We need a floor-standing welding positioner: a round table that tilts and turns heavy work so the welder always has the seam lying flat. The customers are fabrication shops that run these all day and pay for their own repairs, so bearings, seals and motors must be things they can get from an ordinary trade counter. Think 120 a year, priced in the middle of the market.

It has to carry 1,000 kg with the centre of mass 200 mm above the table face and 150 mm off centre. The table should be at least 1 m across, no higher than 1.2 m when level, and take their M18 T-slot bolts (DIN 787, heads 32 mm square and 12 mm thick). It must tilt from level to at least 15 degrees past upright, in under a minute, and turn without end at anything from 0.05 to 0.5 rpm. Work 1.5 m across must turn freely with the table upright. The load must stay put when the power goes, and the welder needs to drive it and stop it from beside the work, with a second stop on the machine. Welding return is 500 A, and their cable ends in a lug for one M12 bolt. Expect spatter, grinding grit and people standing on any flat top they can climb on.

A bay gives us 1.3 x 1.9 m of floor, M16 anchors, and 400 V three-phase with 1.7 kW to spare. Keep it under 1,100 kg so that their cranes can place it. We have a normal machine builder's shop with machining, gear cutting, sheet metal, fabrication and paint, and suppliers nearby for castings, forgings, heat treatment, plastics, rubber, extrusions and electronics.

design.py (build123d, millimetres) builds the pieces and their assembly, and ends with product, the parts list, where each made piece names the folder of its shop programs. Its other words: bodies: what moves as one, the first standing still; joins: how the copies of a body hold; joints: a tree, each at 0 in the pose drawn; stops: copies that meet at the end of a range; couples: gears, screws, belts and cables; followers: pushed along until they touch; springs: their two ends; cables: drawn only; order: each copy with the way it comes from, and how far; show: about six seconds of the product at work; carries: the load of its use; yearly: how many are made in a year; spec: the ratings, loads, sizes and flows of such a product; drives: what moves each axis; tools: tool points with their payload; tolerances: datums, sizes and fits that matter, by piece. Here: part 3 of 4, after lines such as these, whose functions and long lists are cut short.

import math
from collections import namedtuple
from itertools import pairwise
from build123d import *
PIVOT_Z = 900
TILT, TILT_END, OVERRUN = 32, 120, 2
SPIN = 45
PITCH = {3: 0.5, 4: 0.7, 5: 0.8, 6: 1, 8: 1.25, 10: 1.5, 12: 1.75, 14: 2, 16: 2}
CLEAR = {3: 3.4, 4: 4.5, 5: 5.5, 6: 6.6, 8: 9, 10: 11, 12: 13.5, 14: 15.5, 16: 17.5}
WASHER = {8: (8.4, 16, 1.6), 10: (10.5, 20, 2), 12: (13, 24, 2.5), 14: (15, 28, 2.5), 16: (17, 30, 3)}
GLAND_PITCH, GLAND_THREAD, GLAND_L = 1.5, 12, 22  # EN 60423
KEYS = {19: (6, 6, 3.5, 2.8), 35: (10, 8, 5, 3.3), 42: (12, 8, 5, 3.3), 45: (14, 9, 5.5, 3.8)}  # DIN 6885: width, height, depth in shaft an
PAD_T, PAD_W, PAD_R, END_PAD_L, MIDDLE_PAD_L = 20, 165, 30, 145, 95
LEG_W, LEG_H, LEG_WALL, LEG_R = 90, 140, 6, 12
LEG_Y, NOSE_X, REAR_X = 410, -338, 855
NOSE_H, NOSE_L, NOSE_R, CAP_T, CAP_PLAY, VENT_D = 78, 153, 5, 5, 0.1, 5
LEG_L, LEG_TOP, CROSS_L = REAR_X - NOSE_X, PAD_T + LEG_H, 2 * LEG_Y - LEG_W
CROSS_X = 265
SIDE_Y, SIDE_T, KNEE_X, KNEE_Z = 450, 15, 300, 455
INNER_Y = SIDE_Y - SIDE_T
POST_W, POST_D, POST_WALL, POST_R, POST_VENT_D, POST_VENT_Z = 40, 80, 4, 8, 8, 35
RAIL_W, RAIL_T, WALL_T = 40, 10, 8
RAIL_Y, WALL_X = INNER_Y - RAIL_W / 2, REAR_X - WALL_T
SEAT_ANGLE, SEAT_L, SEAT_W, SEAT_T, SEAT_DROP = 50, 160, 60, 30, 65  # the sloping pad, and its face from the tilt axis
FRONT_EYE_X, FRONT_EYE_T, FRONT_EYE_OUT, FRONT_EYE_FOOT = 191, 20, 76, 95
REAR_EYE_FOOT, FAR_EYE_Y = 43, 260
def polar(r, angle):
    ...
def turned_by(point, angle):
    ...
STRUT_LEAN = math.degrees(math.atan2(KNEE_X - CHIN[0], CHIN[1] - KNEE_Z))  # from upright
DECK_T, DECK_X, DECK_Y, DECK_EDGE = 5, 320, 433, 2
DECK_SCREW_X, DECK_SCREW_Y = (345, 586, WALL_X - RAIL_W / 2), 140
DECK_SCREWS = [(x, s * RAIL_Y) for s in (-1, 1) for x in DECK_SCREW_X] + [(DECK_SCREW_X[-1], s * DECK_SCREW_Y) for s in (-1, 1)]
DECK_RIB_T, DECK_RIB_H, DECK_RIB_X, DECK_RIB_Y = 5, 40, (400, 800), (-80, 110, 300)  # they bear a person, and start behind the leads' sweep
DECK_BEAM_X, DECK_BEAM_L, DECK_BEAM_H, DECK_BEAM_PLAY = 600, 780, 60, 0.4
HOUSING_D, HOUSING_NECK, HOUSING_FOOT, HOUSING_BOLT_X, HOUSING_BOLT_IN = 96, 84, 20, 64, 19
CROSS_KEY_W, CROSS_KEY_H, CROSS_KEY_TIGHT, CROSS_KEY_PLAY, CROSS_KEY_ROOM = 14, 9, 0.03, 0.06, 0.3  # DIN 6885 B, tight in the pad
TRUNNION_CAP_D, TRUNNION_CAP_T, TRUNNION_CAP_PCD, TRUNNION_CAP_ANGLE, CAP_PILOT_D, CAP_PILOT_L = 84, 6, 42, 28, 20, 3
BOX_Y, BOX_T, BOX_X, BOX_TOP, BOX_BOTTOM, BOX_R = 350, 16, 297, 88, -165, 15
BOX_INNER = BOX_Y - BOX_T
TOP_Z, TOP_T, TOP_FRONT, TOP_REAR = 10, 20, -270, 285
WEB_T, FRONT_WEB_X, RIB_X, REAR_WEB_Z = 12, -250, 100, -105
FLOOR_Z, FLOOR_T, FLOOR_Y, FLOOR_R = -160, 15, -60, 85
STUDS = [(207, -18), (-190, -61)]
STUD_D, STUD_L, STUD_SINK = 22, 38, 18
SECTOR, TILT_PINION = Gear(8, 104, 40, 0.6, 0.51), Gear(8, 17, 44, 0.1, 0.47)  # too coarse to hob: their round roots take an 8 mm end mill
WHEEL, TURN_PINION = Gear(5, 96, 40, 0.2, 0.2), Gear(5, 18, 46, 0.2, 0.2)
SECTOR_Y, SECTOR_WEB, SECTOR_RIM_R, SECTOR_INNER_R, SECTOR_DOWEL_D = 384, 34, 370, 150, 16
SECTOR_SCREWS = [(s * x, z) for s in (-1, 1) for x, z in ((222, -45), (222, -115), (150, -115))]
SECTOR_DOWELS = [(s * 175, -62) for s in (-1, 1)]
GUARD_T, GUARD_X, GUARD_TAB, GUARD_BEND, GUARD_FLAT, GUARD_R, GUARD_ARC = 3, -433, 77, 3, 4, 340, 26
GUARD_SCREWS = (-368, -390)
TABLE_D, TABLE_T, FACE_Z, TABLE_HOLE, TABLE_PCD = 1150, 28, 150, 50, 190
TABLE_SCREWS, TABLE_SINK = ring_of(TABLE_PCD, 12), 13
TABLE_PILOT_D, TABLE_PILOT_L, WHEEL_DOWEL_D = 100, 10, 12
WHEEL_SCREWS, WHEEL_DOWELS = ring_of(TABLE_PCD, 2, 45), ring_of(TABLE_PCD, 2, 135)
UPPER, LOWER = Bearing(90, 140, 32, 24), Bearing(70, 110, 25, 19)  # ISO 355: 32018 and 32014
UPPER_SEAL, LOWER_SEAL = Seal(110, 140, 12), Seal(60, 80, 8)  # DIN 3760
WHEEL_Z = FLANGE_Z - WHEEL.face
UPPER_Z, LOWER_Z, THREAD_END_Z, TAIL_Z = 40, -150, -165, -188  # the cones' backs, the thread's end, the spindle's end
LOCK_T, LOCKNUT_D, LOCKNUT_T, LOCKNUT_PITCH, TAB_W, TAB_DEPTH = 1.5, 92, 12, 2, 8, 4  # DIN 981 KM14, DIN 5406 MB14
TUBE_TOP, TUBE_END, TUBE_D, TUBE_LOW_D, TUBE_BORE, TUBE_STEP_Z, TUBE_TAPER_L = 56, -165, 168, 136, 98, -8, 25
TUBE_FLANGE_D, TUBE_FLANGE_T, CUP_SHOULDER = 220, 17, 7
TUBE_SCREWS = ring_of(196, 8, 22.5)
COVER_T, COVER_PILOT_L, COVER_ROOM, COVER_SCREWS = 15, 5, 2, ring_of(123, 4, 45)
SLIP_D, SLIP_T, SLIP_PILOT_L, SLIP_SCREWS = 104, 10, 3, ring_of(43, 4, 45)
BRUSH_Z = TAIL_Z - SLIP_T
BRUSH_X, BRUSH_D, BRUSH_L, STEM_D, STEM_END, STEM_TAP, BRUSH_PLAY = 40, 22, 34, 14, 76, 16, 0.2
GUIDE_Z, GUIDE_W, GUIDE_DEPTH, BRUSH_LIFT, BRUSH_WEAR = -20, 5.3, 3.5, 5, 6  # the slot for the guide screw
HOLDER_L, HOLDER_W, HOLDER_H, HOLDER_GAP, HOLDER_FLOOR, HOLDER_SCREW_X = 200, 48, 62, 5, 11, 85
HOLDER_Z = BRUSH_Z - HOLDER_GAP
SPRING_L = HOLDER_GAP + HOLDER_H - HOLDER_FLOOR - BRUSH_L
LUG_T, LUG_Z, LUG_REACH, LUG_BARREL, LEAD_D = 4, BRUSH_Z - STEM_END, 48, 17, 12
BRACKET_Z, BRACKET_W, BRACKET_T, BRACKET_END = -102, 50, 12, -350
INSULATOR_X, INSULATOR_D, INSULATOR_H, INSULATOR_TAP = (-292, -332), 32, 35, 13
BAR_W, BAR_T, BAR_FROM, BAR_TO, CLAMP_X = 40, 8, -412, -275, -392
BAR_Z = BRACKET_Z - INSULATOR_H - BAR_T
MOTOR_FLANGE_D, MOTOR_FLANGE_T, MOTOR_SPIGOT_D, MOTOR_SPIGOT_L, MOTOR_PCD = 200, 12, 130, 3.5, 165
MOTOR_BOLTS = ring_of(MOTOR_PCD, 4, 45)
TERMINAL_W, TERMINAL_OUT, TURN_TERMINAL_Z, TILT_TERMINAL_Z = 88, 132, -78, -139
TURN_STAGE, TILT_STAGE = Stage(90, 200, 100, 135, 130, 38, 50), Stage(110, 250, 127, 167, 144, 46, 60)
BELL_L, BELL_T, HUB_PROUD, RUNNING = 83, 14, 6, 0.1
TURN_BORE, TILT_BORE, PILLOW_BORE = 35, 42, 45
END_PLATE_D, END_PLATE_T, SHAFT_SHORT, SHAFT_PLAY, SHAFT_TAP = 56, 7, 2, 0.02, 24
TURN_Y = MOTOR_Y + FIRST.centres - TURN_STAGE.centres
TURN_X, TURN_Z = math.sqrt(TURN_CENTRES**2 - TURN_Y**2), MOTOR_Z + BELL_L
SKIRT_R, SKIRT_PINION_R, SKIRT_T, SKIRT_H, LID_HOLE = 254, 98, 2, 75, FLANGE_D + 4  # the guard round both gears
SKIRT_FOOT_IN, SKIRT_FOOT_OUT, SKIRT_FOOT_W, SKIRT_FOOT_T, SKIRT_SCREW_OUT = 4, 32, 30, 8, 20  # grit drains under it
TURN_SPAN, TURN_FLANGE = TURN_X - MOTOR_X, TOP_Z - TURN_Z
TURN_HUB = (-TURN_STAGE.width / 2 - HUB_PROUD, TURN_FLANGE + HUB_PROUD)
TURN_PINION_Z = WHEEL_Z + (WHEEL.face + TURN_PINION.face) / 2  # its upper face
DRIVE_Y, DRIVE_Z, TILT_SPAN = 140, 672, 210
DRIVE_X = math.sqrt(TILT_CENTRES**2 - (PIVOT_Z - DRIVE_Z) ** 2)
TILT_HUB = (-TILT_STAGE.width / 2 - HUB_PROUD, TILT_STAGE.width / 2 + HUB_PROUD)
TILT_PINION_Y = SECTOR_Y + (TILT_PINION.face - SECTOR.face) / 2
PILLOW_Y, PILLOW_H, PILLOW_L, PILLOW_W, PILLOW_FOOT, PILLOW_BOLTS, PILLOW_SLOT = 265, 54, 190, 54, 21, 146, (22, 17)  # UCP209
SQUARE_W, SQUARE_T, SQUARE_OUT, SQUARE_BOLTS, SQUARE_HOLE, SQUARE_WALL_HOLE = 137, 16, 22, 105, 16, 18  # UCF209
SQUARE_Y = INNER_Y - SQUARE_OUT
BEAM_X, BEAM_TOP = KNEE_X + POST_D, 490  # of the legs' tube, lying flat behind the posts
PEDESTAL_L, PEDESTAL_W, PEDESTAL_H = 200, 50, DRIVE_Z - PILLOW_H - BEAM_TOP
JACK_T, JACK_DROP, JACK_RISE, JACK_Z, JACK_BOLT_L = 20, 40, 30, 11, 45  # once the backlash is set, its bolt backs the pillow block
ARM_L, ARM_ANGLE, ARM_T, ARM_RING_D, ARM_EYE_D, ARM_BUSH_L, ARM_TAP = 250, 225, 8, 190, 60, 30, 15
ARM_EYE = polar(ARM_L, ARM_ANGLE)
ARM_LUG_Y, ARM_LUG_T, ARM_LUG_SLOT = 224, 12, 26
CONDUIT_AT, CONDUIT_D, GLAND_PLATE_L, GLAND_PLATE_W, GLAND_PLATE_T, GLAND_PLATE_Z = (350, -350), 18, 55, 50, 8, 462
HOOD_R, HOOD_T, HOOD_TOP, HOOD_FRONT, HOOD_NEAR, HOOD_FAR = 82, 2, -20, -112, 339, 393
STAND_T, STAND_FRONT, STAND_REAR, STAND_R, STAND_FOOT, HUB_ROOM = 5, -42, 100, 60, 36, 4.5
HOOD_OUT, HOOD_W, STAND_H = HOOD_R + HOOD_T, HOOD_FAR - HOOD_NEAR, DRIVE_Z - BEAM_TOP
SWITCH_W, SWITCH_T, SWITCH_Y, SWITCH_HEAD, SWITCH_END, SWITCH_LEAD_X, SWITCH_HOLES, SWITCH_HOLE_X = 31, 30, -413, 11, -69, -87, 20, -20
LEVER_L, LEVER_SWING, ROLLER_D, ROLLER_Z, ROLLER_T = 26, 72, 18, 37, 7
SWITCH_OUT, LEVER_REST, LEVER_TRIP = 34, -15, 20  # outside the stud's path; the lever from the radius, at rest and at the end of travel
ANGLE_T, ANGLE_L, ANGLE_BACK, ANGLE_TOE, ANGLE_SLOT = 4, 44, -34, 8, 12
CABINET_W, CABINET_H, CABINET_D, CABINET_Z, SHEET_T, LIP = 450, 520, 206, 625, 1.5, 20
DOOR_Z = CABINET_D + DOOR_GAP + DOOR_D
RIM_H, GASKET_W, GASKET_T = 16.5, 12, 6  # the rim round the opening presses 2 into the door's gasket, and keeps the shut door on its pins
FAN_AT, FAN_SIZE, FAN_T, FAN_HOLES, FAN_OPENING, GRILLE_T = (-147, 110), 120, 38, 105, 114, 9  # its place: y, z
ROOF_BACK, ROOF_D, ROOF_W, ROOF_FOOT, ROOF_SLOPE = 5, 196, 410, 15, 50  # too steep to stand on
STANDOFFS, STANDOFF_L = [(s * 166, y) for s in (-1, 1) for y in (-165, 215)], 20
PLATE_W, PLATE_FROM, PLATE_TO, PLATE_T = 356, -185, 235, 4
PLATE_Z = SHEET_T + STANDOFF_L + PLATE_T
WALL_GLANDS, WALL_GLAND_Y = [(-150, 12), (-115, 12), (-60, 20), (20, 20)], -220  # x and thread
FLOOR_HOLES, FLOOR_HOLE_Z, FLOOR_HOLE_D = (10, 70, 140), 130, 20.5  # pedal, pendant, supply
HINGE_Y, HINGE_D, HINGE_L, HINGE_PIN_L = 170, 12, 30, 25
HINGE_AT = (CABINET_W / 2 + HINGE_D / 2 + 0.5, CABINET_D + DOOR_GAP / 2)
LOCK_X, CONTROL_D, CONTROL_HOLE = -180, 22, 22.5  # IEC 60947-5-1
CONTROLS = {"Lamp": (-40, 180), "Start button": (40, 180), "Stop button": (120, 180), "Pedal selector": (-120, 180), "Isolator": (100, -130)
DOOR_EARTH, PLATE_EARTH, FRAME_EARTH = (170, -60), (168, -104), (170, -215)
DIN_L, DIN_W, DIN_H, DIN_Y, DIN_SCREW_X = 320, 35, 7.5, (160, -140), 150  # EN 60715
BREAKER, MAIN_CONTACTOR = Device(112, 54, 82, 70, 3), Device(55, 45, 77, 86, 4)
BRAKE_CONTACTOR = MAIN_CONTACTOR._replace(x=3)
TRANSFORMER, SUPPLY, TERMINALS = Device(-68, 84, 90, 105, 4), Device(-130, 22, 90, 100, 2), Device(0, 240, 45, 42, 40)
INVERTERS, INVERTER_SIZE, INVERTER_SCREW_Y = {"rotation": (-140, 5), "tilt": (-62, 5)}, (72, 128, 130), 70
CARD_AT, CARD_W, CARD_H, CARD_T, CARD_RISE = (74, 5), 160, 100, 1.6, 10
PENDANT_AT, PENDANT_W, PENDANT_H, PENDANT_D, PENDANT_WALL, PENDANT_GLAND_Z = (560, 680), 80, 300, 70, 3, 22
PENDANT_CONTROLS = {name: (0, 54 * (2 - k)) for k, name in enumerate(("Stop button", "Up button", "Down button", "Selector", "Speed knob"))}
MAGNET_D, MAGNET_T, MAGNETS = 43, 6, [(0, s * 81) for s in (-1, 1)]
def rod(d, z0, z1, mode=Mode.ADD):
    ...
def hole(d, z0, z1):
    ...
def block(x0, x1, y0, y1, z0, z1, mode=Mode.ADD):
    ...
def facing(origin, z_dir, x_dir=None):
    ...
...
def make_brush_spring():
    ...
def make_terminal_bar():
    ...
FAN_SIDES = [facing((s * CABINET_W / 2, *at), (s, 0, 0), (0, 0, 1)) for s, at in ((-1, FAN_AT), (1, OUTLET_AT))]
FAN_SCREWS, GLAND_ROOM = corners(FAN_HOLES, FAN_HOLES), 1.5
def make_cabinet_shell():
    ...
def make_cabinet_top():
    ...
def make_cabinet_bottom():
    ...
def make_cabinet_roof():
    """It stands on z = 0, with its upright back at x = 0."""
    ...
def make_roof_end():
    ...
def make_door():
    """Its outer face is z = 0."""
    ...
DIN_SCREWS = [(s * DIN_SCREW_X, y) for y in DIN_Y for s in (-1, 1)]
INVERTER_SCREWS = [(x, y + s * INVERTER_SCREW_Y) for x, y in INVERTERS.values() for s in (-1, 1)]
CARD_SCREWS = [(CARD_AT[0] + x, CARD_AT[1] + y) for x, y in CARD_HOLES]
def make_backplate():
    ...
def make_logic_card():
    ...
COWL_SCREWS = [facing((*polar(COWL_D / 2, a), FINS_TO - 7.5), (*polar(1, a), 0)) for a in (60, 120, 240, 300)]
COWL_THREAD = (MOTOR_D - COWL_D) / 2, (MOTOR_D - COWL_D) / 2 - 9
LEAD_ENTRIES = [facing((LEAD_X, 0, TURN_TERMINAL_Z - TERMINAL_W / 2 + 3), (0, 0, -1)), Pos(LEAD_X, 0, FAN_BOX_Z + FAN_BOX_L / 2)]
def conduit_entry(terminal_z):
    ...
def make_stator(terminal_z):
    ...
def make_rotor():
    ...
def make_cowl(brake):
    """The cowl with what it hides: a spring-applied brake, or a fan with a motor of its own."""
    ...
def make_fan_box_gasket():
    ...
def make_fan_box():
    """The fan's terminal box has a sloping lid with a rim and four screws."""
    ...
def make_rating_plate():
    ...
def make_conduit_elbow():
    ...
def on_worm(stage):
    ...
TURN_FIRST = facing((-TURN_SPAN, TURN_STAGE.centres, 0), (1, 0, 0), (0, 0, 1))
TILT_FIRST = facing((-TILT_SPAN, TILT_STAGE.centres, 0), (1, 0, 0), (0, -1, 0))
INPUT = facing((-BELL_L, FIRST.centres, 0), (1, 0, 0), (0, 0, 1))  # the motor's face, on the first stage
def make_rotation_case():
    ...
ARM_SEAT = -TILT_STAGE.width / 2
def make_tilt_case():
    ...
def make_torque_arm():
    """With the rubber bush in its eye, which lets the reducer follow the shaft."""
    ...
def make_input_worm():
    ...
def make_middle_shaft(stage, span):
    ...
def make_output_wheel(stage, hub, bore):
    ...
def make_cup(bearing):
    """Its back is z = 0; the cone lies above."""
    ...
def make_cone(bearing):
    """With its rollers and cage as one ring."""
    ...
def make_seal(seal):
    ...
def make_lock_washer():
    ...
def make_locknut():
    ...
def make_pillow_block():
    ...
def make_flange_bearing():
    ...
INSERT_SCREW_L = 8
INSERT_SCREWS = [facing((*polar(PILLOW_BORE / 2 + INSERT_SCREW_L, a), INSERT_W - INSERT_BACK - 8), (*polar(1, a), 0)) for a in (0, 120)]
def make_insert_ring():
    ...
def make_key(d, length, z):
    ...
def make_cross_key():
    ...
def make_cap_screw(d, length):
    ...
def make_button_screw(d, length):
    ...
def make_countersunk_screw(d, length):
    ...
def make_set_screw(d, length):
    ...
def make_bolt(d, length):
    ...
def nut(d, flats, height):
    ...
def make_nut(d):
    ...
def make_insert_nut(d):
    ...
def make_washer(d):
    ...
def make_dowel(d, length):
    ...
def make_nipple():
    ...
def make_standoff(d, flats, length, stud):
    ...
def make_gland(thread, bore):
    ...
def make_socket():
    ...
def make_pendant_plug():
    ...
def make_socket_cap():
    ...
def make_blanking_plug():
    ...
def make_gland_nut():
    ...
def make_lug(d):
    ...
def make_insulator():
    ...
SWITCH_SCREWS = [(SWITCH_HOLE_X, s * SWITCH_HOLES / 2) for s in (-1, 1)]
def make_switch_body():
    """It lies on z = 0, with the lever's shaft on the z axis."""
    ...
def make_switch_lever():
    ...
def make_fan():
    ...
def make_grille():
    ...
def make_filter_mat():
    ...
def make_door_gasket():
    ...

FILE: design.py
def make_hinge_half(pin):
    """A weld-on hinge along z: the lower half carries the pin and has its web toward +y, the upper half has its web toward -y."""
    with BuildPart() as half:
        z0, z1, y = (-HINGE_L, 0, 1) if pin else (0, HINGE_L, -1)
        rod(HINGE_D, z0, z1)
        block(-HINGE_D / 2 - 0.5, -1, 2 * y, 10 * y, z0, z1)
        if pin:
            rod(6, 0, HINGE_PIN_L)
        else:
            hole(6 + RUNNING, 0, HINGE_PIN_L + 2)
    return half.part


LATCH_Z, CAM_L, CAM_W, CAM_T, CAM_RAMP = CABINET_D - SHEET_T - DOOR_Z, 38, 20, 4, 2.5


def make_lock_body():
    with BuildPart() as body:
        revolve(half_section([(14, 4), (28, 4, 1), (28, 0), (CONTROL_D, 0), (CONTROL_D, LATCH_Z + 1), (10 + RUNNING, LATCH_Z + 1), (10 + RUNNING, -4), (14, -4)]))
    return body.part


def make_lock_bolt():
    with BuildPart() as bolt:
        rod(13, -4 + RUNNING, -2)
        block(-4, 4, -4, 4, -2, 3)
        rod(10, -2, LATCH_Z)
        rod(16, LATCH_Z + 1 - RUNNING, LATCH_Z)
        block(-4, 4, -4, 4, LATCH_Z, LATCH_Z - CAM_T)
        hole(6, LATCH_Z - CAM_T, LATCH_Z + 9)
    return bolt.part


def make_lock_cam():
    with BuildPart() as cam:
        with BuildSketch():
            SlotCenterPoint((0, CAM_W / 4 - CAM_L / 2), (0, 0), CAM_W)
            Rectangle(8, 8, mode=Mode.SUBTRACT)
        extrude(amount=-CAM_T)
        ramp = rounded((-CAM_W / 2, 0), (-CAM_W / 2, -CAM_RAMP), (0, 0))  # it draws the door onto its gasket
        extrude(Plane.XZ.offset(CAM_W) * ramp, CAM_L, dir=(0, -1, 0), mode=Mode.SUBTRACT)
    return cam.part


def make_lock_nut():
    return nut(CONTROL_D, 27, 5)


CONTACT_Z = -40


def make_control(head_d, height, grip=0, length=SHEET_T - CONTACT_Z):
    """For a 22 mm hole, with its terminals at the back, and a bar to turn it by if grip is given."""
    with BuildPart() as head:
        rod(CONTROL_D, 0, -12)
        rod(CONTROL_D - 2, 0, -length)
        rod(30, 0, 6)
        rod(20, 0, height)
        revolve(half_section([(0, height - 10), (head_d, height - 10), (head_d, height, 2), (0, height)]))
        if grip:
            block(-4, 4, -grip / 2, grip / 2, height, height + 12)
    return head.part


def make_speed_knob():
    knob = make_control(26, 24)
    with BuildPart() as dial:
        add(knob)
        rod(46, 0, 1.5)
        with PolarLocations(19, 11, start_angle=-45, angular_range=270, endpoint=True):
            block(-2.5, 2.5, -0.4, 0.4, 1, 1.5, Mode.SUBTRACT)
        block(-0.5, 0.5, 0, 11, 23.5, 24, Mode.SUBTRACT)
    return dial.part


PENDANT_SCREWS, PENDANT_SEAM = corners(PENDANT_W - 14, PENDANT_H - 14), PENDANT_D - PENDANT_WALL
PENDANT_ENTRY = facing((0, -PENDANT_H / 2, PENDANT_GLAND_Z), (0, -1, 0), (1, 0, 0))


def make_pendant_case():
    with BuildPart() as case:
        with BuildSketch():
            RectangleRounded(PENDANT_W, PENDANT_H, 7)
        extrude(amount=PENDANT_SEAM)
        with BuildSketch(Plane.XY.offset(PENDANT_WALL)):
            RectangleRounded(PENDANT_W - 2 * PENDANT_WALL, PENDANT_H - 2 * PENDANT_WALL, 4)
            with Locations(*PENDANT_SCREWS):
                Circle(6, mode=Mode.SUBTRACT)
        extrude(amount=PENDANT_SEAM, mode=Mode.SUBTRACT)
        with Locations(*MAGNETS):
            hole(CLEAR[4], 0, PENDANT_WALL)
        with Locations(*PENDANT_SCREWS):
            hole(4, PENDANT_SEAM, PENDANT_SEAM - 12)
        with Locations(PENDANT_ENTRY):
            hole(FLOOR_HOLE_D, 0, -PENDANT_WALL)
    return case.part


def make_magnet():
    with BuildPart() as magnet:
        rod(MAGNET_D, -MAGNET_T, 0)
        hole(4, -MAGNET_T, 0)
    return magnet.part


def make_pendant_lid():
    with BuildPart() as lid:
        with BuildSketch(Plane.XY.offset(PENDANT_SEAM)):
            RectangleRounded(PENDANT_W, PENDANT_H, 7)
            for places, d in ((PENDANT_CONTROLS.values(), CONTROL_HOLE), (PENDANT_SCREWS, CLEAR[4])):
                with Locations(*places):
                    Circle(d / 2, mode=Mode.SUBTRACT)
        extrude(amount=PENDANT_WALL)
    return lid.part


def make_isolator():
    with BuildPart() as contacts:
        block(-25, 25, -29, 29, 0, CONTACT_Z)
        hole(CONTROL_D, 0, -12)
    return contacts.part


def make_din_rail():
    with BuildPart() as rail:
        half = [(DIN_W / 2, DIN_H), (12.5, DIN_H), (12.5, 1), (-12.5, 1), (-12.5, DIN_H), (-DIN_W / 2, DIN_H), (-DIN_W / 2, DIN_H - 1),
                (-13.5, DIN_H - 1), (-13.5, 0), (13.5, 0), (13.5, DIN_H - 1), (DIN_W / 2, DIN_H - 1)]
        extrude(Plane.YZ * rounded(*half), DIN_L / 2, both=True)
        with GridLocations(2 * DIN_SCREW_X, 0, 2, 1):
            hole(CLEAR[4], 0, 1)
    return rail.part


def pole_x(device, pole):
    return (pole - (device.poles - 1) / 2) * device.width / device.poles


def make_device(device):
    """Switchgear that clips on a rail, with a row of screw terminals above and below."""
    x, y = device.width / 2, device.height / 2
    with BuildPart() as body:
        block(-x, x, -y, y, DIN_H - 4, 0.75 * device.depth + DIN_H)
        block(-x, x, -0.55 * y, 0.55 * y, DIN_H, device.depth + DIN_H)
        block(-x, x, -DIN_W / 2, DIN_W / 2, DIN_H - 1, DIN_H, Mode.SUBTRACT)
        block(-x, x, 0.6 - DIN_W / 2, DIN_W / 2 - 0.6, 0, DIN_H, Mode.SUBTRACT)
        with Locations(*[(pole_x(device, k), s * 0.78 * y, 0.75 * device.depth + DIN_H) for k in range(device.poles) for s in (-1, 1)]):
            hole(min(6, device.width / device.poles - 2), 0, -4)
    return body.part


def make_inverter():
    w, h, d = INVERTER_SIZE
    with BuildPart() as inverter:
        block(-w / 2, w / 2, -h / 2, h / 2, 0, d)
        block(-w / 2, w / 2, -INVERTER_SCREW_Y - 6, INVERTER_SCREW_Y + 6, 0, 2)
        block(8 - w / 2, w / 2 - 8, 0, h / 2 - 8, d, d + 6)  # keypad
        with GridLocations(8, 0, 8, 1):
            block(-2.5, 2.5, -h / 2, h / 2, 4, 20, Mode.SUBTRACT)  # heat sink
        with GridLocations(0, 2 * INVERTER_SCREW_Y, 1, 2):
            hole(CLEAR[4], 0, 2)
    return inverter.part


# Places

def upright(y, x=0, z=0):
    """For a plate that stands along the legs, from y toward the near side."""
    return facing((x, y, z), (0, -1, 0), (1, 0, 0))


def across(x, z=0):
    """For a plate that stands across the legs, from x to the rear."""
    return facing((x, 0, z), (1, 0, 0), (0, 1, 0))


def spots(frame, points, z=0):
    return [frame * Pos(x, y, z) for x, y in points]


def heading(point):
    return math.degrees(math.atan2(point[1], point[0]))


FLIP, HALF_TURN = Rot(X=180), Rot(Z=180)
BOX = Location((0, 0, PIVOT_Z), (0, -TILT, 0))
TURNING = BOX * Rot(Z=SPIN)
SEATS = [Location((0, 0, PIVOT_Z), (0, -SEAT_ANGLE, 0)) * turn * Pos(0, -SIDE_Y, -SEAT_DROP) for turn in (Location(), HALF_TURN)]
HOUSINGS = [seat * facing((0, 0, SEAT_DROP), (0, 1, 0), (-1, 0, 0)) for seat in SEATS]
TRUNNIONS = [BOX * Rot(X=s * 90) * Pos(Z=BOX_Y) for s in (1, -1)]
NEAR_SIDE, ON_SECTOR = BOX * upright(-BOX_INNER), BOX * upright(SECTOR_Y)
PAD_LINES = [Location((0, s * (LEG_Y - LEG_W / 2), 0), 90 - 90 * s) for s in (-1, 1)]

TURN_CASE = BOX * Pos(TURN_X, TURN_Y, TURN_Z)
TURN_PHASE = Rot(Z=meshed(WHEEL, TURN_PINION, SPIN, heading((TURN_X, TURN_Y))))
TURN_AXLE = BOX * Pos(TURN_X, TURN_Y, TURN_PINION_Z) * TURN_PHASE * FLIP
TURN_MOTOR = TURN_CASE * TURN_FIRST * INPUT
ELBOW = TURN_MOTOR * conduit_entry(TURN_TERMINAL_Z)
TILT_CASE = upright(DRIVE_Y, DRIVE_X, DRIVE_Z) * HALF_TURN
TILT_PHASE = Rot(Z=meshed(SECTOR, TILT_PINION, TILT, heading((DRIVE_X, DRIVE_Z - PIVOT_Z))))
TILT_AXLE = upright(TILT_PINION_Y, DRIVE_X, DRIVE_Z) * TILT_PHASE
TILT_MOTOR = TILT_CASE * TILT_FIRST * INPUT * HALF_TURN
PILLOW, SQUARE, ARM, HOOD = (upright(y, DRIVE_X, DRIVE_Z) for y in (PILLOW_Y, SQUARE_Y, DRIVE_Y, HOOD_NEAR))
SQUARE_OUTSIDE = [facing((x, SIDE_Y, z), (0, 1, 0)) for x, z in SQUARE_HOLES]
SQUARE_INSIDE = [facing((x, INNER_Y - SQUARE_T, z), (0, -1, 0)) for x, z in SQUARE_HOLES]
ARM_BOLT_ENDS = [upright(ARM_LUG_Y + ARM_LUG_T) * Pos(DRIVE_X, DRIVE_Z) * Pos(*ARM_EYE) * FLIP, upright(ARM_LUG_Y - ARM_BUSH_L) * Pos(DRIVE_X, DRIVE_Z) * Pos(*ARM_EYE)]
JACK = Pos(Y=PILLOW_Y) * across(DRIVE_X + PEDESTAL_L / 2, BEAM_TOP + PEDESTAL_H)

SHAFT_ENDS = [TILT_AXLE * Pos(Z=TILT_SHAFT.steps[-1][1] + SHAFT_SHORT), TURN_AXLE * FLIP, TURN_AXLE * Pos(Z=TURN_SHAFT.steps[-1][1] + SHAFT_SHORT)]
ON_TOP = BOX * Pos(Z=TOP_Z + TOP_T)
SKIRT = ON_TOP * Location((0, 0, SKIRT_FOOT_T), SKIRT_HEADING)


def switch_place(stud, tilt, sense):
    """The stud comes in that sense and has tripped the lever at that tilt; it holds it over as far as the stop."""
    x, z = turned_by(stud, tilt)
    inward, aside = polar(LEVER_L, LEVER_TRIP)
    ahead = math.sqrt(((STUD_D + ROLLER_D) / 2) ** 2 - (SWITCH_OUT - inward) ** 2) - aside
    u, v = turned_by((SWITCH_OUT, sense * ahead), heading((x, z)))
    lx, lz = polar(-1, heading((x, z)) - sense * LEVER_REST)
    return facing((x + u, SWITCH_Y, PIVOT_Z + z + v), (0, 1, 0), (lx, 0, lz))


SWITCHES = [switch_place(STUDS[0], 0, -1), switch_place(STUDS[1], TILT_END, 1)]
BRUSH_LUGS = [BOX * facing((x, 0, LUG_Z), (0, 0, -1), (*polar(1, a), 0)) for (x, _), a in zip(BRUSHES, (200, 212))]
BAR_LUGS = [BOX * facing((x, 0, BAR_Z), (0, 0, -1), (0, -1, 0)) for x in INSULATOR_X]
INSULATOR_ENDS = [*(BOX * Pos(x, 0, BRACKET_Z + BRACKET_T) for x in INSULATOR_X), *(lug * Pos(Z=LUG_T) for lug in BAR_LUGS)]

CABINET = across(REAR_X, CABINET_Z)
ROOF = Pos(REAR_X + ROOF_BACK, 0, CABINET_Z + CABINET_H / 2)
DOOR, PLATE = CABINET * Pos(Z=DOOR_Z), CABINET * Pos(Z=PLATE_Z)
FANS = [CABINET * side for side in FAN_SIDES]
HINGES = [CABINET * facing((HINGE_AT[0], s * HINGE_Y, HINGE_AT[1]), (0, 1, 0), (1, 0, 0)) for s in (-1, 1)]
WALL_ENTRIES = [CABINET * Pos(x, WALL_GLAND_Y, -WALL_T) * FLIP for x, _ in WALL_GLANDS]
FLOOR_ENTRIES = [CABINET * facing((x, -CABINET_H / 2, FLOOR_HOLE_Z), (0, -1, 0), (1, 0, 0)) for x in FLOOR_HOLES]
CONDUIT_END = Pos(*CONDUIT_AT, GLAND_PLATE_Z) * FLIP
ON_DOOR = {name: DOOR * Pos(*at) for name, at in CONTROLS.items()}
PENDANT = facing((PENDANT_AT[0], SIDE_Y + MAGNET_T, PENDANT_AT[1]), (0, 1, 0), (-1, 0, 0))
ON_PENDANT = {name: PENDANT * Pos(*at, PENDANT_D) for name, at in PENDANT_CONTROLS.items()}
GLAND_WALLS = [*((entry, SHEET_T) for entry in FLOOR_ENTRIES), (PENDANT * PENDANT_ENTRY, PENDANT_WALL), (SKIRT * PORT, SKIRT_T)]
CONTROL_WALLS = [*((place, SHEET_T) for name, place in ON_DOOR.items() if name != "Isolator"), *((place, PENDANT_WALL) for place in ON_PENDANT.values())]
EARTHS = [DOOR * Pos(*DOOR_EARTH), PLATE * Pos(*PLATE_EARTH)]


def on_rail(device, rail=0):
    return PLATE * Pos(device.x, DIN_Y[rail])


def copies(piece, places):
    return [place * piece for place in places]


if __name__ == "__main__":
    rotor, input_worm, insert_ring, nipple = make_rotor(), make_input_worm(), make_insert_ring(), make_nipple()
    assembly = Compound(children=[
        # Frame
        *copies(make_leg(), [Pos(NOSE_X, s * LEG_Y, PAD_T) for s in (-1, 1)]),  # Leg
        *copies(make_nose_cap(), [Pos(NOSE_X, s * LEG_Y, PAD_T) for s in (-1, 1)]),  # Nose cap
        *copies(make_end_cap(), spots(across(REAR_X - CAP_T, PAD_T + LEG_H / 2), [(-LEG_Y, 0), (LEG_Y, 0)])),  # End cap
        *copies(make_cross_member(), [upright(0, x, PAD_T + LEG_H / 2) for x in (CROSS_X, REAR_X - LEG_W / 2)]),  # Cross member
        *copies(make_end_pad(), [Pos(X=x) * line for line in PAD_LINES for x in (NOSE_X + END_PAD_L / 2, REAR_X - END_PAD_L / 2)]),  # End pad
        *copies(make_middle_pad(), [Pos(X=CROSS_X) * line for line in PAD_LINES]),  # Middle pad
        upright(-INNER_Y) * make_side_plate(),  # Side plate-1
        upright(SIDE_Y) * make_far_side_plate(),  # Far side plate-1
        *copies(make_post(), [Pos(KNEE_X, s * (INNER_Y - POST_W / 2), LEG_TOP) for s in (-1, 1)]),  # Post
        *copies(make_strut(), [Location((KNEE_X, s * (INNER_Y - POST_W / 2), KNEE_Z), (0, -STRUT_LEAN, 0)) for s in (-1, 1)]),  # Strut
        *copies(make_top_rail(), [Pos(0, s * RAIL_Y, PIVOT_Z) for s in (-1, 1)]),  # Top rail
        Pos(DECK_SCREW_X[-1], 0, PIVOT_Z) * make_rear_rail(),  # Rear rail-1
        across(WALL_X, CABINET_Z) * make_rear_wall(),  # Rear wall-1
        *copies(make_bearing_pad(), SEATS),  # Bearing pad
        *copies(make_front_eye(), [facing((FRONT_EYE_X + (s < 0) * FRONT_EYE_T, s * SIDE_Y, PIVOT_Z), (s, 0, 0), (0, s, 0)) for s in (-1, 1)]),  # Front eye
        *copies(make_rear_eye(), [upright(y, REAR_X, PIVOT_Z) for y in (-INNER_Y, FAR_EYE_Y + SIDE_T / 2)]),  # Rear eye
        Pos(Z=BEAM_TOP) * make_drive_beam(),  # Drive beam-1
        upright(ARM_LUG_Y + ARM_LUG_T) * make_arm_lug(),  # Arm lug-1
        Pos(0, CONDUIT_AT[1], GLAND_PLATE_Z) * make_gland_plate(),  # Gland plate-1
        Pos(DRIVE_X, PILLOW_Y, BEAM_TOP + PEDESTAL_H) * make_pedestal(),  # Pedestal-1
        JACK * make_jack_block(),  # Jack block-1
        upright(HOOD_NEAR) * make_nip_plate(),  # Nip plate-1
        *copies(make_switch_bracket(), [switch * Pos(X=SWITCH_HOLE_X) for switch in SWITCHES]),  # Switch bracket
        Pos(Z=PIVOT_Z) * make_deck(),  # Deck-1
        *copies(make_deck_rib(), [Pos(0, y, PIVOT_Z) for y in DECK_RIB_Y]),  # Deck rib
        across(DECK_BEAM_X, PIVOT_Z) * make_deck_beam(),  # Deck beam-1
        *copies(make_button_screw(6, 12), spots(Location(), DECK_SCREWS, PIVOT_Z + DECK_T)),  # Deck screw
        # Trunnion bearings
        *copies(make_trunnion_housing(), HOUSINGS),  # Trunnion housing
        *copies(make_bush(), HOUSINGS),  # Bush
        *copies(make_washer(16), [p for seat in SEATS for p in spots(seat, SEAT_BOLTS, HOUSING_FOOT)]),  # Housing washer
        *copies(make_cap_screw(16, 40), [p for seat in SEATS for p in spots(seat, SEAT_BOLTS, HOUSING_FOOT + WASHER[16][2])]),  # Housing screw
        *copies(make_cross_key(), [seat * Pos(Y=SEAT_W / 2) for seat in SEATS]),  # Housing key
        *copies(nipple, [*(housing * NIPPLE_SEAT for housing in HOUSINGS), BOX * TUBE_NIPPLE_SEAT]),  # Grease nipple
        # Tilt drive
        TILT_CASE * make_tilt_case(),  # Tilt reducer-1
        TILT_MOTOR * input_worm,  # Tilt input worm-1
        TILT_CASE * on_worm(TILT_STAGE) * make_middle_shaft(TILT_STAGE, TILT_SPAN),  # Tilt middle shaft-1
        ARM * TILT_PHASE * make_output_wheel(TILT_STAGE, TILT_HUB, TILT_BORE),  # Tilt worm wheel-1
        TILT_MOTOR * make_stator(TILT_TERMINAL_Z),  # Tilt stator-1
        TILT_MOTOR * rotor,  # Tilt rotor-1
        TILT_MOTOR * make_cowl(brake=True),  # Tilt brake-1
        TILT_AXLE * make_tilt_shaft(),  # Tilt shaft-1
        TILT_AXLE * make_tilt_pinion(),  # Tilt pinion-1
        TILT_AXLE * make_key(*TILT_SHAFT.keys[0]),  # Tilt pinion key-1
        TILT_AXLE * make_key(*TILT_SHAFT.keys[1]),  # Tilt wheel key-1
        PILLOW * make_pillow_block(),  # Pillow block-1
        PILLOW * insert_ring,  # Pillow block ring-1
        SQUARE * make_flange_bearing(),  # Flange bearing-1
        SQUARE * insert_ring,  # Flange bearing ring-1
        *copies(make_set_screw(8, INSERT_SCREW_L), [unit * place for unit in (PILLOW, SQUARE) for place in INSERT_SCREWS]),  # Insert screw
        *copies(make_washer(14), SQUARE_OUTSIDE),  # Flange washer
        *copies(make_bolt(14, 50), [place * Pos(Z=WASHER[14][2]) for place in SQUARE_OUTSIDE]),  # Flange bolt
        *copies(make_nut(14), SQUARE_INSIDE),  # Flange nut
        *copies(make_washer(14), spots(Pos(DRIVE_X, PILLOW_Y), PEDESTAL_BOLTS, DRIVE_Z - PILLOW_H + PILLOW_FOOT)),  # Pillow washer
        *copies(make_bolt(14, 45), spots(Pos(DRIVE_X, PILLOW_Y), PEDESTAL_BOLTS, DRIVE_Z - PILLOW_H + PILLOW_FOOT + WASHER[14][2])),  # Pillow bolt
        JACK * Pos(0, JACK_Z, JACK_BOLT_L - (PEDESTAL_L - PILLOW_L) / 2) * make_bolt(12, JACK_BOLT_L),  # Jack bolt-1
        JACK * Pos(0, JACK_Z, JACK_T) * make_nut(12),  # Jack nut-1
        HOOD * make_hood_stand(),  # Hood stand-1
        HOOD * Pos(Z=-HOOD_W) * make_hood(),  # Hood-1
        HOOD * Pos(Z=-HOOD_W - HOOD_T) * make_hood_cheek(),  # Hood cheek-1
        *copies(make_cap_screw(6, 16), spots(Location(), HOOD_SCREWS, BEAM_TOP + STAND_T)),  # Hood screw
        ARM * make_torque_arm(),  # Torque arm-1
        *copies(make_bolt(10, 20), [p * FLIP for p in spots(ARM, MOTOR_BOLTS, ARM_SEAT - ARM_T)]),  # Arm screw
        *copies(make_washer(16), ARM_BOLT_ENDS),  # Arm washer
        ARM_BOLT_ENDS[0] * Pos(Z=WASHER[16][2]) * make_bolt(16, 70),  # Arm bolt-1
        ARM_BOLT_ENDS[1] * Pos(Z=WASHER[16][2]) * make_insert_nut(16),  # Arm nut-1
        *copies(make_bolt(10, 25), [p * FLIP for motor in (TILT_MOTOR, TURN_MOTOR) for p in spots(motor, MOTOR_BOLTS, -MOTOR_FLANGE_T)]),  # Motor bolt
        *copies(make_button_screw(4, 20), [motor * screw for motor in (TILT_MOTOR, TURN_MOTOR) for screw in COWL_SCREWS]),  # Cowl screw
        *copies(make_end_plate(), SHAFT_ENDS),  # End plate
        *copies(make_countersunk_screw(8, 25), [end * Pos(Z=END_PLATE_T) for end in SHAFT_ENDS]),  # End plate screw
        *copies(make_switch_body(), SWITCHES),  # Limit switch
        *copies(make_switch_lever(), SWITCHES),  # Switch lever
        *copies(make_cap_screw(4, 40), [p for switch in SWITCHES for p in spots(switch, SWITCH_SCREWS, SWITCH_T)]),  # Switch screw
        *copies(make_insert_nut(4), [p * FLIP for switch in SWITCHES for p in spots(switch, SWITCH_SCREWS, -ANGLE_T)]),  # Switch nut
        # Tilt box
        NEAR_SIDE * make_near_box_side(),  # Near box side-1
        BOX * upright(BOX_Y) * make_far_box_side(),  # Far box side-1
        BOX * Pos(Z=TOP_Z) * make_box_top(),  # Box top-1
        BOX * across(FRONT_WEB_X - WEB_T) * make_front_web(),  # Front web-1
        BOX * across(TOP_REAR - WEB_T) * make_rear_web(),  # Rear web-1
        BOX * across(RIB_X) * make_box_rib(),  # Box rib-1
        BOX * Pos(Z=FLOOR_Z) * make_box_floor(),  # Box floor-1
        BOX * Pos(Z=BRACKET_Z) * make_terminal_bracket(),  # Terminal bracket-1
        SKIRT * make_gear_guard(),  # Gear guard-1
        SKIRT * Pos(Z=SKIRT_H) * make_guard_lid(),  # Guard lid-1
        *copies(make_guard_foot(), [ON_TOP * foot for foot in SKIRT_FEET]),  # Guard foot
        *copies(make_cap_screw(6, 20), spots(ON_TOP, SKIRT_SCREWS, SKIRT_FOOT_T)),  # Foot screw
        SKIRT * PORT * make_blanking_plug(),  # Port plug-1
        *copies(make_trunnion(), TRUNNIONS),  # Trunnion
        *copies(make_trunnion_cap(), [end * Pos(Z=TRUNNION_L) for end in TRUNNIONS]),  # Trunnion cap
        *copies(make_countersunk_screw(5, 16), [p for end in TRUNNIONS for p in spots(end, TRUNNION_CAP_SCREWS, TRUNNION_L + TRUNNION_CAP_T)]),  # Cap screw
        *copies(make_stud(), spots(NEAR_SIDE, STUDS, BOX_T)),  # Stud
        *copies(make_cap_screw(6, 35), spots(NEAR_SIDE, STUDS, BOX_T + STUD_L - STUD_SINK)),  # Stud screw
        ON_SECTOR * make_sector(),  # Sector-1
        *copies(make_stop_pin(), spots(ON_SECTOR, STOP_PINS)),  # Stop pin
        *copies(make_set_screw(8, STOP_SCREW_L), [ON_SECTOR * place for place in STOP_SCREWS]),  # Stop screw
        *copies(make_countersunk_screw(16, 50), [p * FLIP for p in spots(ON_SECTOR, SECTOR_SCREWS)]),  # Sector screw
        *copies(make_dowel(SECTOR_DOWEL_D, 50), spots(ON_SECTOR, SECTOR_DOWELS)),  # Sector dowel
        ON_SECTOR * make_sector_guard(),  # Sector guard-1
        *copies(make_button_screw(6, 12), [ON_SECTOR * facing((x, GUARD_T, GUARD_SCREW_Z), (0, 1, 0)) for x in GUARD_SCREWS]),  # Guard screw
        # Rotation drive
        TURN_CASE * make_rotation_case(),  # Rotation reducer-1
        TURN_MOTOR * input_worm,  # Rotation input worm-1
        TURN_CASE * on_worm(TURN_STAGE) * make_middle_shaft(TURN_STAGE, TURN_SPAN),  # Rotation middle shaft-1
        TURN_CASE * TURN_PHASE * make_output_wheel(TURN_STAGE, TURN_HUB, TURN_BORE),  # Rotation worm wheel-1
        TURN_MOTOR * make_stator(TURN_TERMINAL_Z),  # Rotation stator-1
        TURN_MOTOR * rotor,  # Rotation rotor-1
        TURN_MOTOR * make_cowl(brake=False),  # Motor fan-1
        TURN_MOTOR * make_fan_box_gasket(),  # Fan box gasket-1
        TURN_MOTOR * make_fan_box(),  # Fan box-1
        TURN_MOTOR * make_rating_plate(),  # Rating plate-1
        *copies(make_gland(16, 10.5), [TURN_MOTOR * entry for entry in LEAD_ENTRIES]),  # Lead gland
        ELBOW * make_conduit_elbow(),  # Conduit elbow-1
        TURN_AXLE * make_rotation_shaft(),  # Rotation shaft-1
        TURN_AXLE * make_rotation_pinion(),  # Rotation pinion-1
        TURN_AXLE * make_key(*TURN_SHAFT.keys[0]),  # Rotation pinion key-1
        TURN_AXLE * make_key(*TURN_SHAFT.keys[1]),  # Rotation wheel key-1
        *copies(make_washer(10), spots(ON_TOP, REDUCER_SCREWS)),  # Reducer washer
        *copies(make_cap_screw(10, 35), spots(ON_TOP, REDUCER_SCREWS, WASHER[10][2])),  # Reducer screw
        # Spindle and table
        BOX * make_bearing_tube(),  # Bearing tube-1
        *copies(make_cap_screw(10, 35), spots(BOX, TUBE_SCREWS, TUBE_SEAT_Z + TUBE_FLANGE_T)),  # Tube screw
        BOX * Pos(Z=UPPER_CUP_Z) * make_cup(UPPER),  # Upper cup-1
        BOX * Pos(Z=UPPER_CUP_Z) * make_cone(UPPER),  # Upper cone-1
        BOX * Pos(Z=LOWER_CUP_Z) * FLIP * make_cup(LOWER),  # Lower cup-1
        BOX * Pos(Z=LOWER_CUP_Z) * FLIP * make_cone(LOWER),  # Lower cone-1
        BOX * Pos(Z=TUBE_TOP) * FLIP * make_seal(UPPER_SEAL),  # Upper seal-1
        BOX * Pos(Z=TUBE_END - COVER_T) * make_seal(LOWER_SEAL),  # Lower seal-1
        BOX * Pos(Z=TUBE_END) * make_bearing_cover(),  # Bearing cover-1
        *copies(make_cap_screw(6, 25), [p * FLIP for p in spots(BOX, COVER_SCREWS, TUBE_END - COVER_T)]),  # Cover screw
        TURNING * make_spindle(),  # Spindle-1
        TURNING * make_spindle_flange(),  # Spindle flange-1
        TURNING * Pos(Z=LOWER_Z - LOCK_T) * make_lock_washer(),  # Lock washer-1
        TURNING * Pos(Z=LOWER_Z - LOCK_T - LOCKNUT_T) * make_locknut(),  # Locknut-1
        TURNING * Pos(Z=WHEEL_Z) * make_gear_wheel(),  # Gear wheel-1
        *copies(make_countersunk_screw(8, 40), spots(TURNING, WHEEL_SCREWS, FLANGE_TOP)),  # Wheel screw
        *copies(make_dowel(WHEEL_DOWEL_D, 50), spots(TURNING, WHEEL_DOWELS, FLANGE_TOP + TABLE_DOWEL_DEPTH - 52)),  # Wheel dowel
        TURNING * Pos(Z=FACE_Z) * make_table(),  # Table-1
        *copies(make_cap_screw(12, 60), spots(TURNING, TABLE_SCREWS, FACE_Z - TABLE_SINK)),  # Table screw
        # Welding return
        TURNING * Pos(Z=TAIL_Z) * make_slip_ring(),  # Slip ring-1
        *copies(make_countersunk_screw(5, 20), [p * FLIP for p in spots(TURNING, SLIP_SCREWS, BRUSH_Z)]),  # Slip ring screw
        *copies(make_brush(), spots(BOX, BRUSHES, BRUSH_Z)),  # Brush
        *copies(make_brush_spring(), spots(BOX, BRUSHES, BRUSH_Z - BRUSH_L - SPRING_L)),  # Brush spring
        BOX * Pos(Z=HOLDER_Z) * make_brush_holder(),  # Brush holder-1
        *copies(make_cap_screw(5, 16), [BOX * facing((x, HOLDER_W / 2, BRUSH_Z + GUIDE_Z), (0, 1, 0)) for x, _ in BRUSHES]),  # Guide screw
        *copies(make_spacer(), spots(BOX, HOLDER_SCREWS, HOLDER_Z)),  # Spacer
        *copies(make_washer(8), [p * FLIP for p in spots(BOX, HOLDER_SCREWS, HOLDER_Z - HOLDER_H)]),  # Holder washer
        *copies(make_cap_screw(8, 120), [p * FLIP for p in spots(BOX, HOLDER_SCREWS, HOLDER_Z - HOLDER_H - WASHER[8][2])]),  # Holder screw
        *copies(make_lug(8), BRUSH_LUGS),  # Brush lug
        *copies(make_bolt(8, 16), [lug * Pos(Z=LUG_T) for lug in BRUSH_LUGS]),  # Brush bolt
        *copies(make_lug(10), BAR_LUGS),  # Lug
        *copies(make_insulator(), [BOX * Pos(x, 0, BAR_Z + BAR_T) for x in INSULATOR_X]),  # Insulator
        *copies(make_washer(10), INSULATOR_ENDS),  # Insulator washer
        *copies(make_bolt(10, 25), [end * Pos(Z=WASHER[10][2]) for end in INSULATOR_ENDS]),  # Insulator bolt
        BOX * Pos(Z=BAR_Z) * make_terminal_bar(),  # Terminal bar-1
        BOX * Pos(CLAMP_X, 0, BAR_Z + BAR_T) * make_bolt(12, 30),  # Return bolt-1
        BOX * Pos(CLAMP_X, 0, BAR_Z) * FLIP * make_washer(12),  # Return washer-1
        BOX * Pos(CLAMP_X, 0, BAR_Z - WASHER[12][2]) * FLIP * make_nut(12),  # Return nut-1
        # Cabinet
        CABINET * make_cabinet_shell(),  # Cabinet shell-1
        CABINET * facing((0, CABINET_H / 2, 0), (0, -1, 0), (1, 0, 0)) * make_cabinet_top(),  # Cabinet top-1
        CABINET * facing((0, -CABINET_H / 2, 0), (0, 1, 0), (-1, 0, 0)) * make_cabinet_bottom(),  # Cabinet bottom-1
        ROOF * make_cabinet_roof(),  # Cabinet roof-1
        *copies(make_roof_end(), [ROOF * Pos(Y=s * (ROOF_W + SHEET_T) / 2) for s in (-1, 1)]),  # Roof end
        *copies(make_standoff(8, 13, STANDOFF_L, 10), spots(CABINET, STANDOFFS, SHEET_T)),  # Standoff
        PLATE * Pos(Z=-PLATE_T) * make_backplate(),  # Backplate-1
        *copies(make_cap_screw(8, 12), spots(PLATE, STANDOFFS)),  # Backplate screw
        *copies(make_din_rail(), [PLATE * Pos(Y=y) for y in DIN_Y]),  # DIN rail
        *copies(make_cap_screw(4, 6), spots(PLATE, DIN_SCREWS, 1) + spots(PLATE, INVERTER_SCREWS, 2)),  # Panel screw
        on_rail(BREAKER) * make_device(BREAKER),  # Breaker-1
        *copies(make_device(MAIN_CONTACTOR), [on_rail(MAIN_CONTACTOR), on_rail(BRAKE_CONTACTOR)]),  # Contactor
        on_rail(TRANSFORMER) * make_device(TRANSFORMER),  # Transformer-1
        on_rail(SUPPLY) * make_device(SUPPLY),  # Power supply-1
        on_rail(TERMINALS, 1) * make_device(TERMINALS),  # Terminal strip-1

        *copies(make_inverter(), spots(PLATE, INVERTERS.values())),  # Inverter
        *copies(make_standoff(3, 5.5, CARD_RISE, 5), spots(PLATE, CARD_SCREWS)),  # Card standoff
        PLATE * Pos(*CARD_AT, CARD_RISE) * make_logic_card(),  # Logic card-1
        *copies(make_cap_screw(3, 6), spots(PLATE, CARD_SCREWS, CARD_RISE + CARD_T)),  # Card screw
        FANS[0] * Pos(Z=-SHEET_T) * make_fan(),  # Cabinet fan-1
        *copies(make_grille(), FANS),  # Grille
        *copies(make_filter_mat(), FANS),  # Filter mat
        *copies(make_countersunk_screw(4, 55), spots(FANS[0], FAN_SCREWS, GRILLE_T)),  # Fan screw
        *copies(make_countersunk_screw(4, 20), spots(FANS[1], FAN_SCREWS, GRILLE_T)),  # Grille screw
        *copies(make_insert_nut(4), [p * FLIP for fan, t in zip(FANS, (FAN_T, 0)) for p in spots(fan, FAN_SCREWS, -SHEET_T - t)]),  # Fan nut
        *copies(make_gland(12, 6.5), WALL_ENTRIES[:2]),  # Small gland
        *copies(make_gland(20, 13.5), [*WALL_ENTRIES[2:], FLOOR_ENTRIES[2]]),  # Gland
        CONDUIT_END * make_gland(25, CONDUIT_D + 0.5),  # Conduit gland-1
        *copies(make_socket(), FLOOR_ENTRIES[:2]),  # Socket
        FLOOR_ENTRIES[0] * make_socket_cap(),  # Socket cap-1
        *copies(make_gland_nut(), [entry * Pos(Z=-t) * FLIP for entry, t in GLAND_WALLS]),  # Gland nut
        *copies(make_hinge_half(pin=True), HINGES),  # Hinge pin
        *copies(make_hinge_half(pin=False), HINGES),  # Hinge eye
        DOOR * make_door(),  # Door-1
        DOOR * Pos(Z=-SHEET_T - GASKET_T) * make_door_gasket(),  # Door gasket-1
        DOOR * Pos(X=LOCK_X) * make_lock_body(),  # Lock body-1
        DOOR * Pos(X=LOCK_X) * make_lock_bolt(),  # Lock bolt-1
        DOOR * Pos(LOCK_X, 0, LATCH_Z) * make_lock_cam(),  # Lock cam-1
        DOOR * Pos(LOCK_X, 0, LATCH_Z - CAM_T) * FLIP * make_cap_screw(6, 10),  # Cam screw-1
        DOOR * Pos(LOCK_X, 0, -SHEET_T) * FLIP * make_lock_nut(),  # Lock nut-1
        ON_DOOR["Lamp"] * make_control(26, 16),  # Lamp-1
        ON_DOOR["Start button"] * make_control(24, 14),  # Start button-1
        *copies(make_control(40, 32), [ON_DOOR["Stop button"], ON_PENDANT["Stop button"]]),  # Stop button
        ON_DOOR["Pedal selector"] * make_control(26, 14, 28),  # Pedal selector-1
        ON_DOOR["Isolator"] * make_control(50, 16, 48, 12),  # Isolator handle-1
        *copies(make_lock_nut(), [place * Pos(Z=-t) * FLIP for place, t in CONTROL_WALLS]),  # Control nut
        ON_DOOR["Isolator"] * Pos(Z=-SHEET_T) * make_isolator(),  # Isolator-1
        *copies(make_cap_screw(6, 12), [EARTHS[0], EARTHS[1] * Pos(Z=-PLATE_T) * FLIP]),  # Earth screw
        *copies(make_nut(6), [EARTHS[0] * Pos(Z=-SHEET_T) * FLIP, EARTHS[1]]),  # Earth nut
        CABINET * Pos(*FRAME_EARTH, SHEET_T) * make_washer(8),  # Frame earth washer-1
        CABINET * Pos(*FRAME_EARTH, SHEET_T + WASHER[8][2]) * make_cap_screw(8, 12),  # Frame earth screw-1
        # Pendant
        PENDANT * make_pendant_case(),  # Pendant case-1
        *copies(make_magnet(), spots(PENDANT, MAGNETS)),  # Magnet
        *copies(make_button_screw(4, 8), spots(PENDANT, MAGNETS, PENDANT_WALL)),  # Magnet screw
        PENDANT * make_pendant_lid(),  # Pendant lid-1
        *copies(make_button_screw(4, 12), spots(PENDANT, PENDANT_SCREWS, PENDANT_D)),  # Pendant screw
        *copies(make_control(24, 14), [ON_PENDANT["Up button"], ON_PENDANT["Down button"]]),  # Tilt button
        ON_PENDANT["Selector"] * make_control(26, 14, 28),  # Selector-1
        ON_PENDANT["Speed knob"] * make_speed_knob(),  # Speed knob-1
        PENDANT * PENDANT_ENTRY * make_gland(20, 10.5),  # Pendant gland-1
        FLOOR_ENTRIES[1] * make_pendant_plug(),  # Pendant plug-1
    ])


# Product

RED, CREAM, BLUE, GREY, BLACK = "#b3262d paint", "#ecebdc paint", "#0f6fb8 paint", "#9aa0a6 paint", "black plastic"
MILD, STRONG, C45, ALLOY = "mild steel S235", "structural steel S355", "steel C45", "alloy steel 42CrMo4"


def made(material, finish, *names):
    return {name: {"folder": name.lower().replace(" ", "_"), "material": material, "finish": finish} for name in names}


def bought(what, finish, material, grams, *threads):
    return {"bought": what, "finish": finish, "material": material, "grams": grams, **({"threads": list(threads)} if threads else {})}


def standard(what, finish="zinc steel"):
    return {"bought": what, "finish": finish}


def thread(male, d, z0, z1, place=Location(), pitch=None):
    return {"male": male, "d": d, "pitch": pitch or PITCH[d], "from": point(place, 0, 0, z0), "to": point(place, 0, 0, z1)}


def point(place, x=0, y=0, z=0):
    return [round(v, 3) for v in (place * Pos(x, y, z)).position]


def way(place, x=0, y=0, z=1):
    return [round(v, 6) for v in (place * Pos(x, y, z)).position - place.position]


def each(name, *numbers):
    """Copies by number: a count, or the first and the last."""
    first, last = numbers if len(numbers) == 2 else (1, numbers[0])
    return [f"{name}-{k}" for k in range(first, last + 1)]


def one(*names):
    return [f"{name}-1" for name in names]


TILT_GEARBOX, TURN_GEARBOX = "double worm reducer 050/110, 600:1, 1100 N m, shaft mounted", "double worm reducer 050/090, 500:1, 550 N m, flange mounted"
TILT_ENGINE = "brake motor IEC 80 B5, 400 V 0.75 kW 1400 rpm, brake 7.5 N m, separately fed"
TURN_ENGINE = "inverter motor IEC 80 B5, 400 V 0.75 kW 1400 rpm"
MOTOR_FAN, PENDANT_BOX = "forced cooling fan for frame 80, 230 V 30 W", "pendant enclosure IP65 for five 22 mm controls"
LIMIT_SWITCH, HINGE, LOCK = "roller lever limit switch EN 50047, 24 V 3 A, spring return", "weld-on lift-off hinge 60 mm", "quarter-turn cabinet lock 22 mm"
DARK, STEEL, ALUMINIUM = "blackened steel", "steel", "aluminium"


def bell_threads(first):
    return [thread(False, 10, 0, BELL_T, first * INPUT * Pos(x, y)) for x, y in MOTOR_BOLTS]


def gland_thread(d):
    return thread(True, d, 0, -GLAND_THREAD, pitch=GLAND_PITCH)


COWL_THREADS = [thread(False, 4, *COWL_THREAD, place) for place in COWL_SCREWS]
INSERT_THREADS = [thread(False, 8, -2, -INSERT_SCREW_L, place, 1) for place in INSERT_SCREWS]
LEAD_THREADS = [thread(False, 16, 0, -GLAND_THREAD - 2, entry, GLAND_PITCH) for entry in LEAD_ENTRIES]
HEAD_THREAD, BLOCK_THREAD = (thread(male, CONTROL_D, 0, -12, pitch=1) for male in (True, False))

pieces = {
    **made(MILD, RED, "Leg", "Nose cap", "End cap", "Cross member", "End pad", "Middle pad", "Side plate", "Far side plate", "Post", "Strut", "Top rail", "Rear rail",
           "Rear wall", "Drive beam", "Arm lug", "Gland plate", "Pedestal", "Jack block", "Nip plate", "Hood", "Hood cheek", "Hood stand", "Switch bracket",
           "Deck", "Deck rib", "Deck beam", "Terminal bracket", "Gear guard", "Guard lid", "Guard foot"),
    **made(STRONG, RED, "Bearing pad", "Front eye", "Rear eye", "Trunnion housing", "Near box side", "Far box side", "Box top", "Front web", "Rear web", "Box rib", "Box floor"),
    **made(C45, RED, "Trunnion"),
    **made(STRONG, "#5b5b58 steel", "Table"),
    **made(C45, DARK, "Sector", "Stop pin", "Gear wheel", "Bearing cover", "End plate"),
    **made(C45, STEEL, "Spindle"),  # bare, like its flange and the table: they carry the welding current
    **made(STRONG, STEEL, "Spindle flange"),
    **made("cast iron", RED, "Bearing tube"),
    **made(ALLOY, DARK, "Tilt pinion", "Rotation pinion", "Tilt shaft", "Rotation shaft"),
    **made("free-cutting steel 11SMnPb30", "zinc steel", "Trunnion cap", "Stud"),
    **made(MILD, "zinc steel", "Spacer", "Backplate"),
    **made("stainless steel 304", "stainless steel", "Sector guard"),
    **made("copper", "copper", "Slip ring", "Brush", "Terminal bar"),
    **made("phenolic laminate", "brown plastic", "Brush holder"),
    **made("spring steel", DARK, "Brush spring"),
    **made("steel DC01", CREAM, "Cabinet shell", "Cabinet top", "Cabinet bottom", "Cabinet roof", "Roof end", "Door"),
    **made("FR4", "green plastic", "Logic card"),
    "Tilt reducer": bought(TILT_GEARBOX, GREY, "cast iron", 26000, *bell_threads(TILT_FIRST), *(thread(False, 10, ARM_SEAT, ARM_SEAT + ARM_TAP, Pos(x, y)) for x, y in MOTOR_BOLTS)),
    "Tilt input worm": bought(TILT_GEARBOX, STEEL, STEEL, 500),
    "Tilt middle shaft": bought(TILT_GEARBOX, STEEL, STEEL, 4000),
    "Tilt worm wheel": bought(TILT_GEARBOX, "bronze", "bronze", 8500),
    "Torque arm": bought("torque arm 250 mm with rubber bush, for a size 110 worm gear", GREY, STEEL, 2300),
    "Rotation reducer": bought(TURN_GEARBOX, GREY, ALUMINIUM, 10000, *bell_threads(TURN_FIRST), *(thread(False, 10, TURN_FLANGE, TURN_FLANGE - BELL_T, Pos(x, y)) for x, y in MOTOR_BOLTS)),
    "Rotation input worm": bought(TURN_GEARBOX, STEEL, STEEL, 500),
    "Rotation middle shaft": bought(TURN_GEARBOX, STEEL, STEEL, 3200),
    "Rotation worm wheel": bought(TURN_GEARBOX, "bronze", "bronze", 4800),
    "Tilt stator": bought(TILT_ENGINE, BLUE, ALUMINIUM, 9500, *COWL_THREADS),
    "Tilt rotor": bought(TILT_ENGINE, STEEL, STEEL, 3400),
    "Tilt brake": bought(TILT_ENGINE, BLUE, STEEL, 3600),
    "Rotation stator": bought(TURN_ENGINE, BLUE, ALUMINIUM, 9500, *COWL_THREADS, LEAD_THREADS[0], thread(False, 20, 0, -GLAND_THREAD - 2, conduit_entry(TURN_TERMINAL_Z), GLAND_PITCH)),
    "Rotation rotor": bought(TURN_ENGINE, STEEL, STEEL, 3400),
    "Rating plate": bought(TURN_ENGINE, ALUMINIUM, ALUMINIUM, 10),
    "Motor fan": bought(MOTOR_FAN, BLUE, STEEL, 1750),
    "Fan box gasket": bought(MOTOR_FAN, "black rubber", "rubber NBR", 40),
    "Fan box": bought(MOTOR_FAN, BLUE, ALUMINIUM, 210, LEAD_THREADS[1]),
    "Lead gland": bought("cable gland M16 x 1.5", BLACK, "PA6", 8, gland_thread(16)),
    "Conduit elbow": bought("swivel conduit elbow M20 x 1.5", BLACK, "PA6", 30, gland_thread(20)),
    "Pillow block": bought("pillow block bearing UCP209", BLUE, "cast iron", 1900),
    "Pillow block ring": bought("pillow block bearing UCP209", STEEL, STEEL, 400, *INSERT_THREADS),
    "Flange bearing": bought("flange bearing UCF209", BLUE, "cast iron", 1850),
    "Flange bearing ring": bought("flange bearing UCF209", STEEL, STEEL, 400, *INSERT_THREADS),
    "Insert screw": bought("set screw M8 x 1 x 8, cup point", DARK, STEEL, 2, thread(True, 8, 0, -INSERT_SCREW_L, pitch=1)),
    "Bush": bought("flanged bronze bush ISO 4379 F 60 x 75 x 60", "bronze", "phosphor bronze", 900),
    "Upper cup": bought("taper roller bearing 32018", STEEL, STEEL, 600),
    "Upper cone": bought("taper roller bearing 32018", STEEL, STEEL, 1150),
    "Lower cup": bought("taper roller bearing 32014", STEEL, STEEL, 290),
    "Lower cone": bought("taper roller bearing 32014", STEEL, STEEL, 560),
    "Upper seal": bought("shaft seal DIN 3760 110 x 140 x 12 NBR", "black rubber", "rubber NBR", 110),
    "Lower seal": bought("shaft seal DIN 3760 60 x 80 x 8 NBR", "black rubber", "rubber NBR", 30),
    "Lock washer": bought("lock washer DIN 5406 MB14", STEEL, STEEL, 30),
    "Locknut": bought("locknut DIN 981 KM14", STEEL, STEEL, 240, thread(False, LOWER.bore, 0, LOCKNUT_T, pitch=LOCKNUT_PITCH)),
    **{name: bought(f"parallel key DIN 6885 A {KEYS[d][0]} x {KEYS[d][1]} x {length}", STEEL, STEEL, round(KEYS[d][0] * KEYS[d][1] * length * 0.0075))
       for name, (d, length, _) in zip(("Tilt pinion key", "Tilt wheel key", "Rotation pinion key", "Rotation wheel key"), TILT_SHAFT.keys + TURN_SHAFT.keys)},
    "Grease nipple": bought("grease nipple DIN 71412 M6", "brass", "brass", 3, thread(True, 6, 0, -5)),
    "Deck screw": standard("ISO7380 M6x12", DARK),
    "Guard screw": standard("ISO7380 M6x12"),
    "Housing washer": standard("ISO7089 M16", DARK),
    "Housing screw": standard("ISO4762 M16x40", DARK),
    "Housing key": bought(f"parallel key DIN 6885 B {CROSS_KEY_W} x {CROSS_KEY_H} x {SEAT_W}", STEEL, STEEL, 59),
    "Pillow washer": standard("ISO7089 M14"),
    "Pillow bolt": standard("ISO4017 M14x45"),
    "Flange washer": standard("ISO7089 M14"),
    "Flange bolt": standard("ISO4017 M14x50"),
    "Flange nut": standard("ISO4032 M14"),
    "Arm screw": standard("ISO4017 M10x20", DARK),
    "Arm washer": standard("ISO7089 M16", DARK),
    "Arm bolt": standard("ISO4017 M16x70", DARK),
    "Arm nut": standard("ISO7040 M16", DARK),
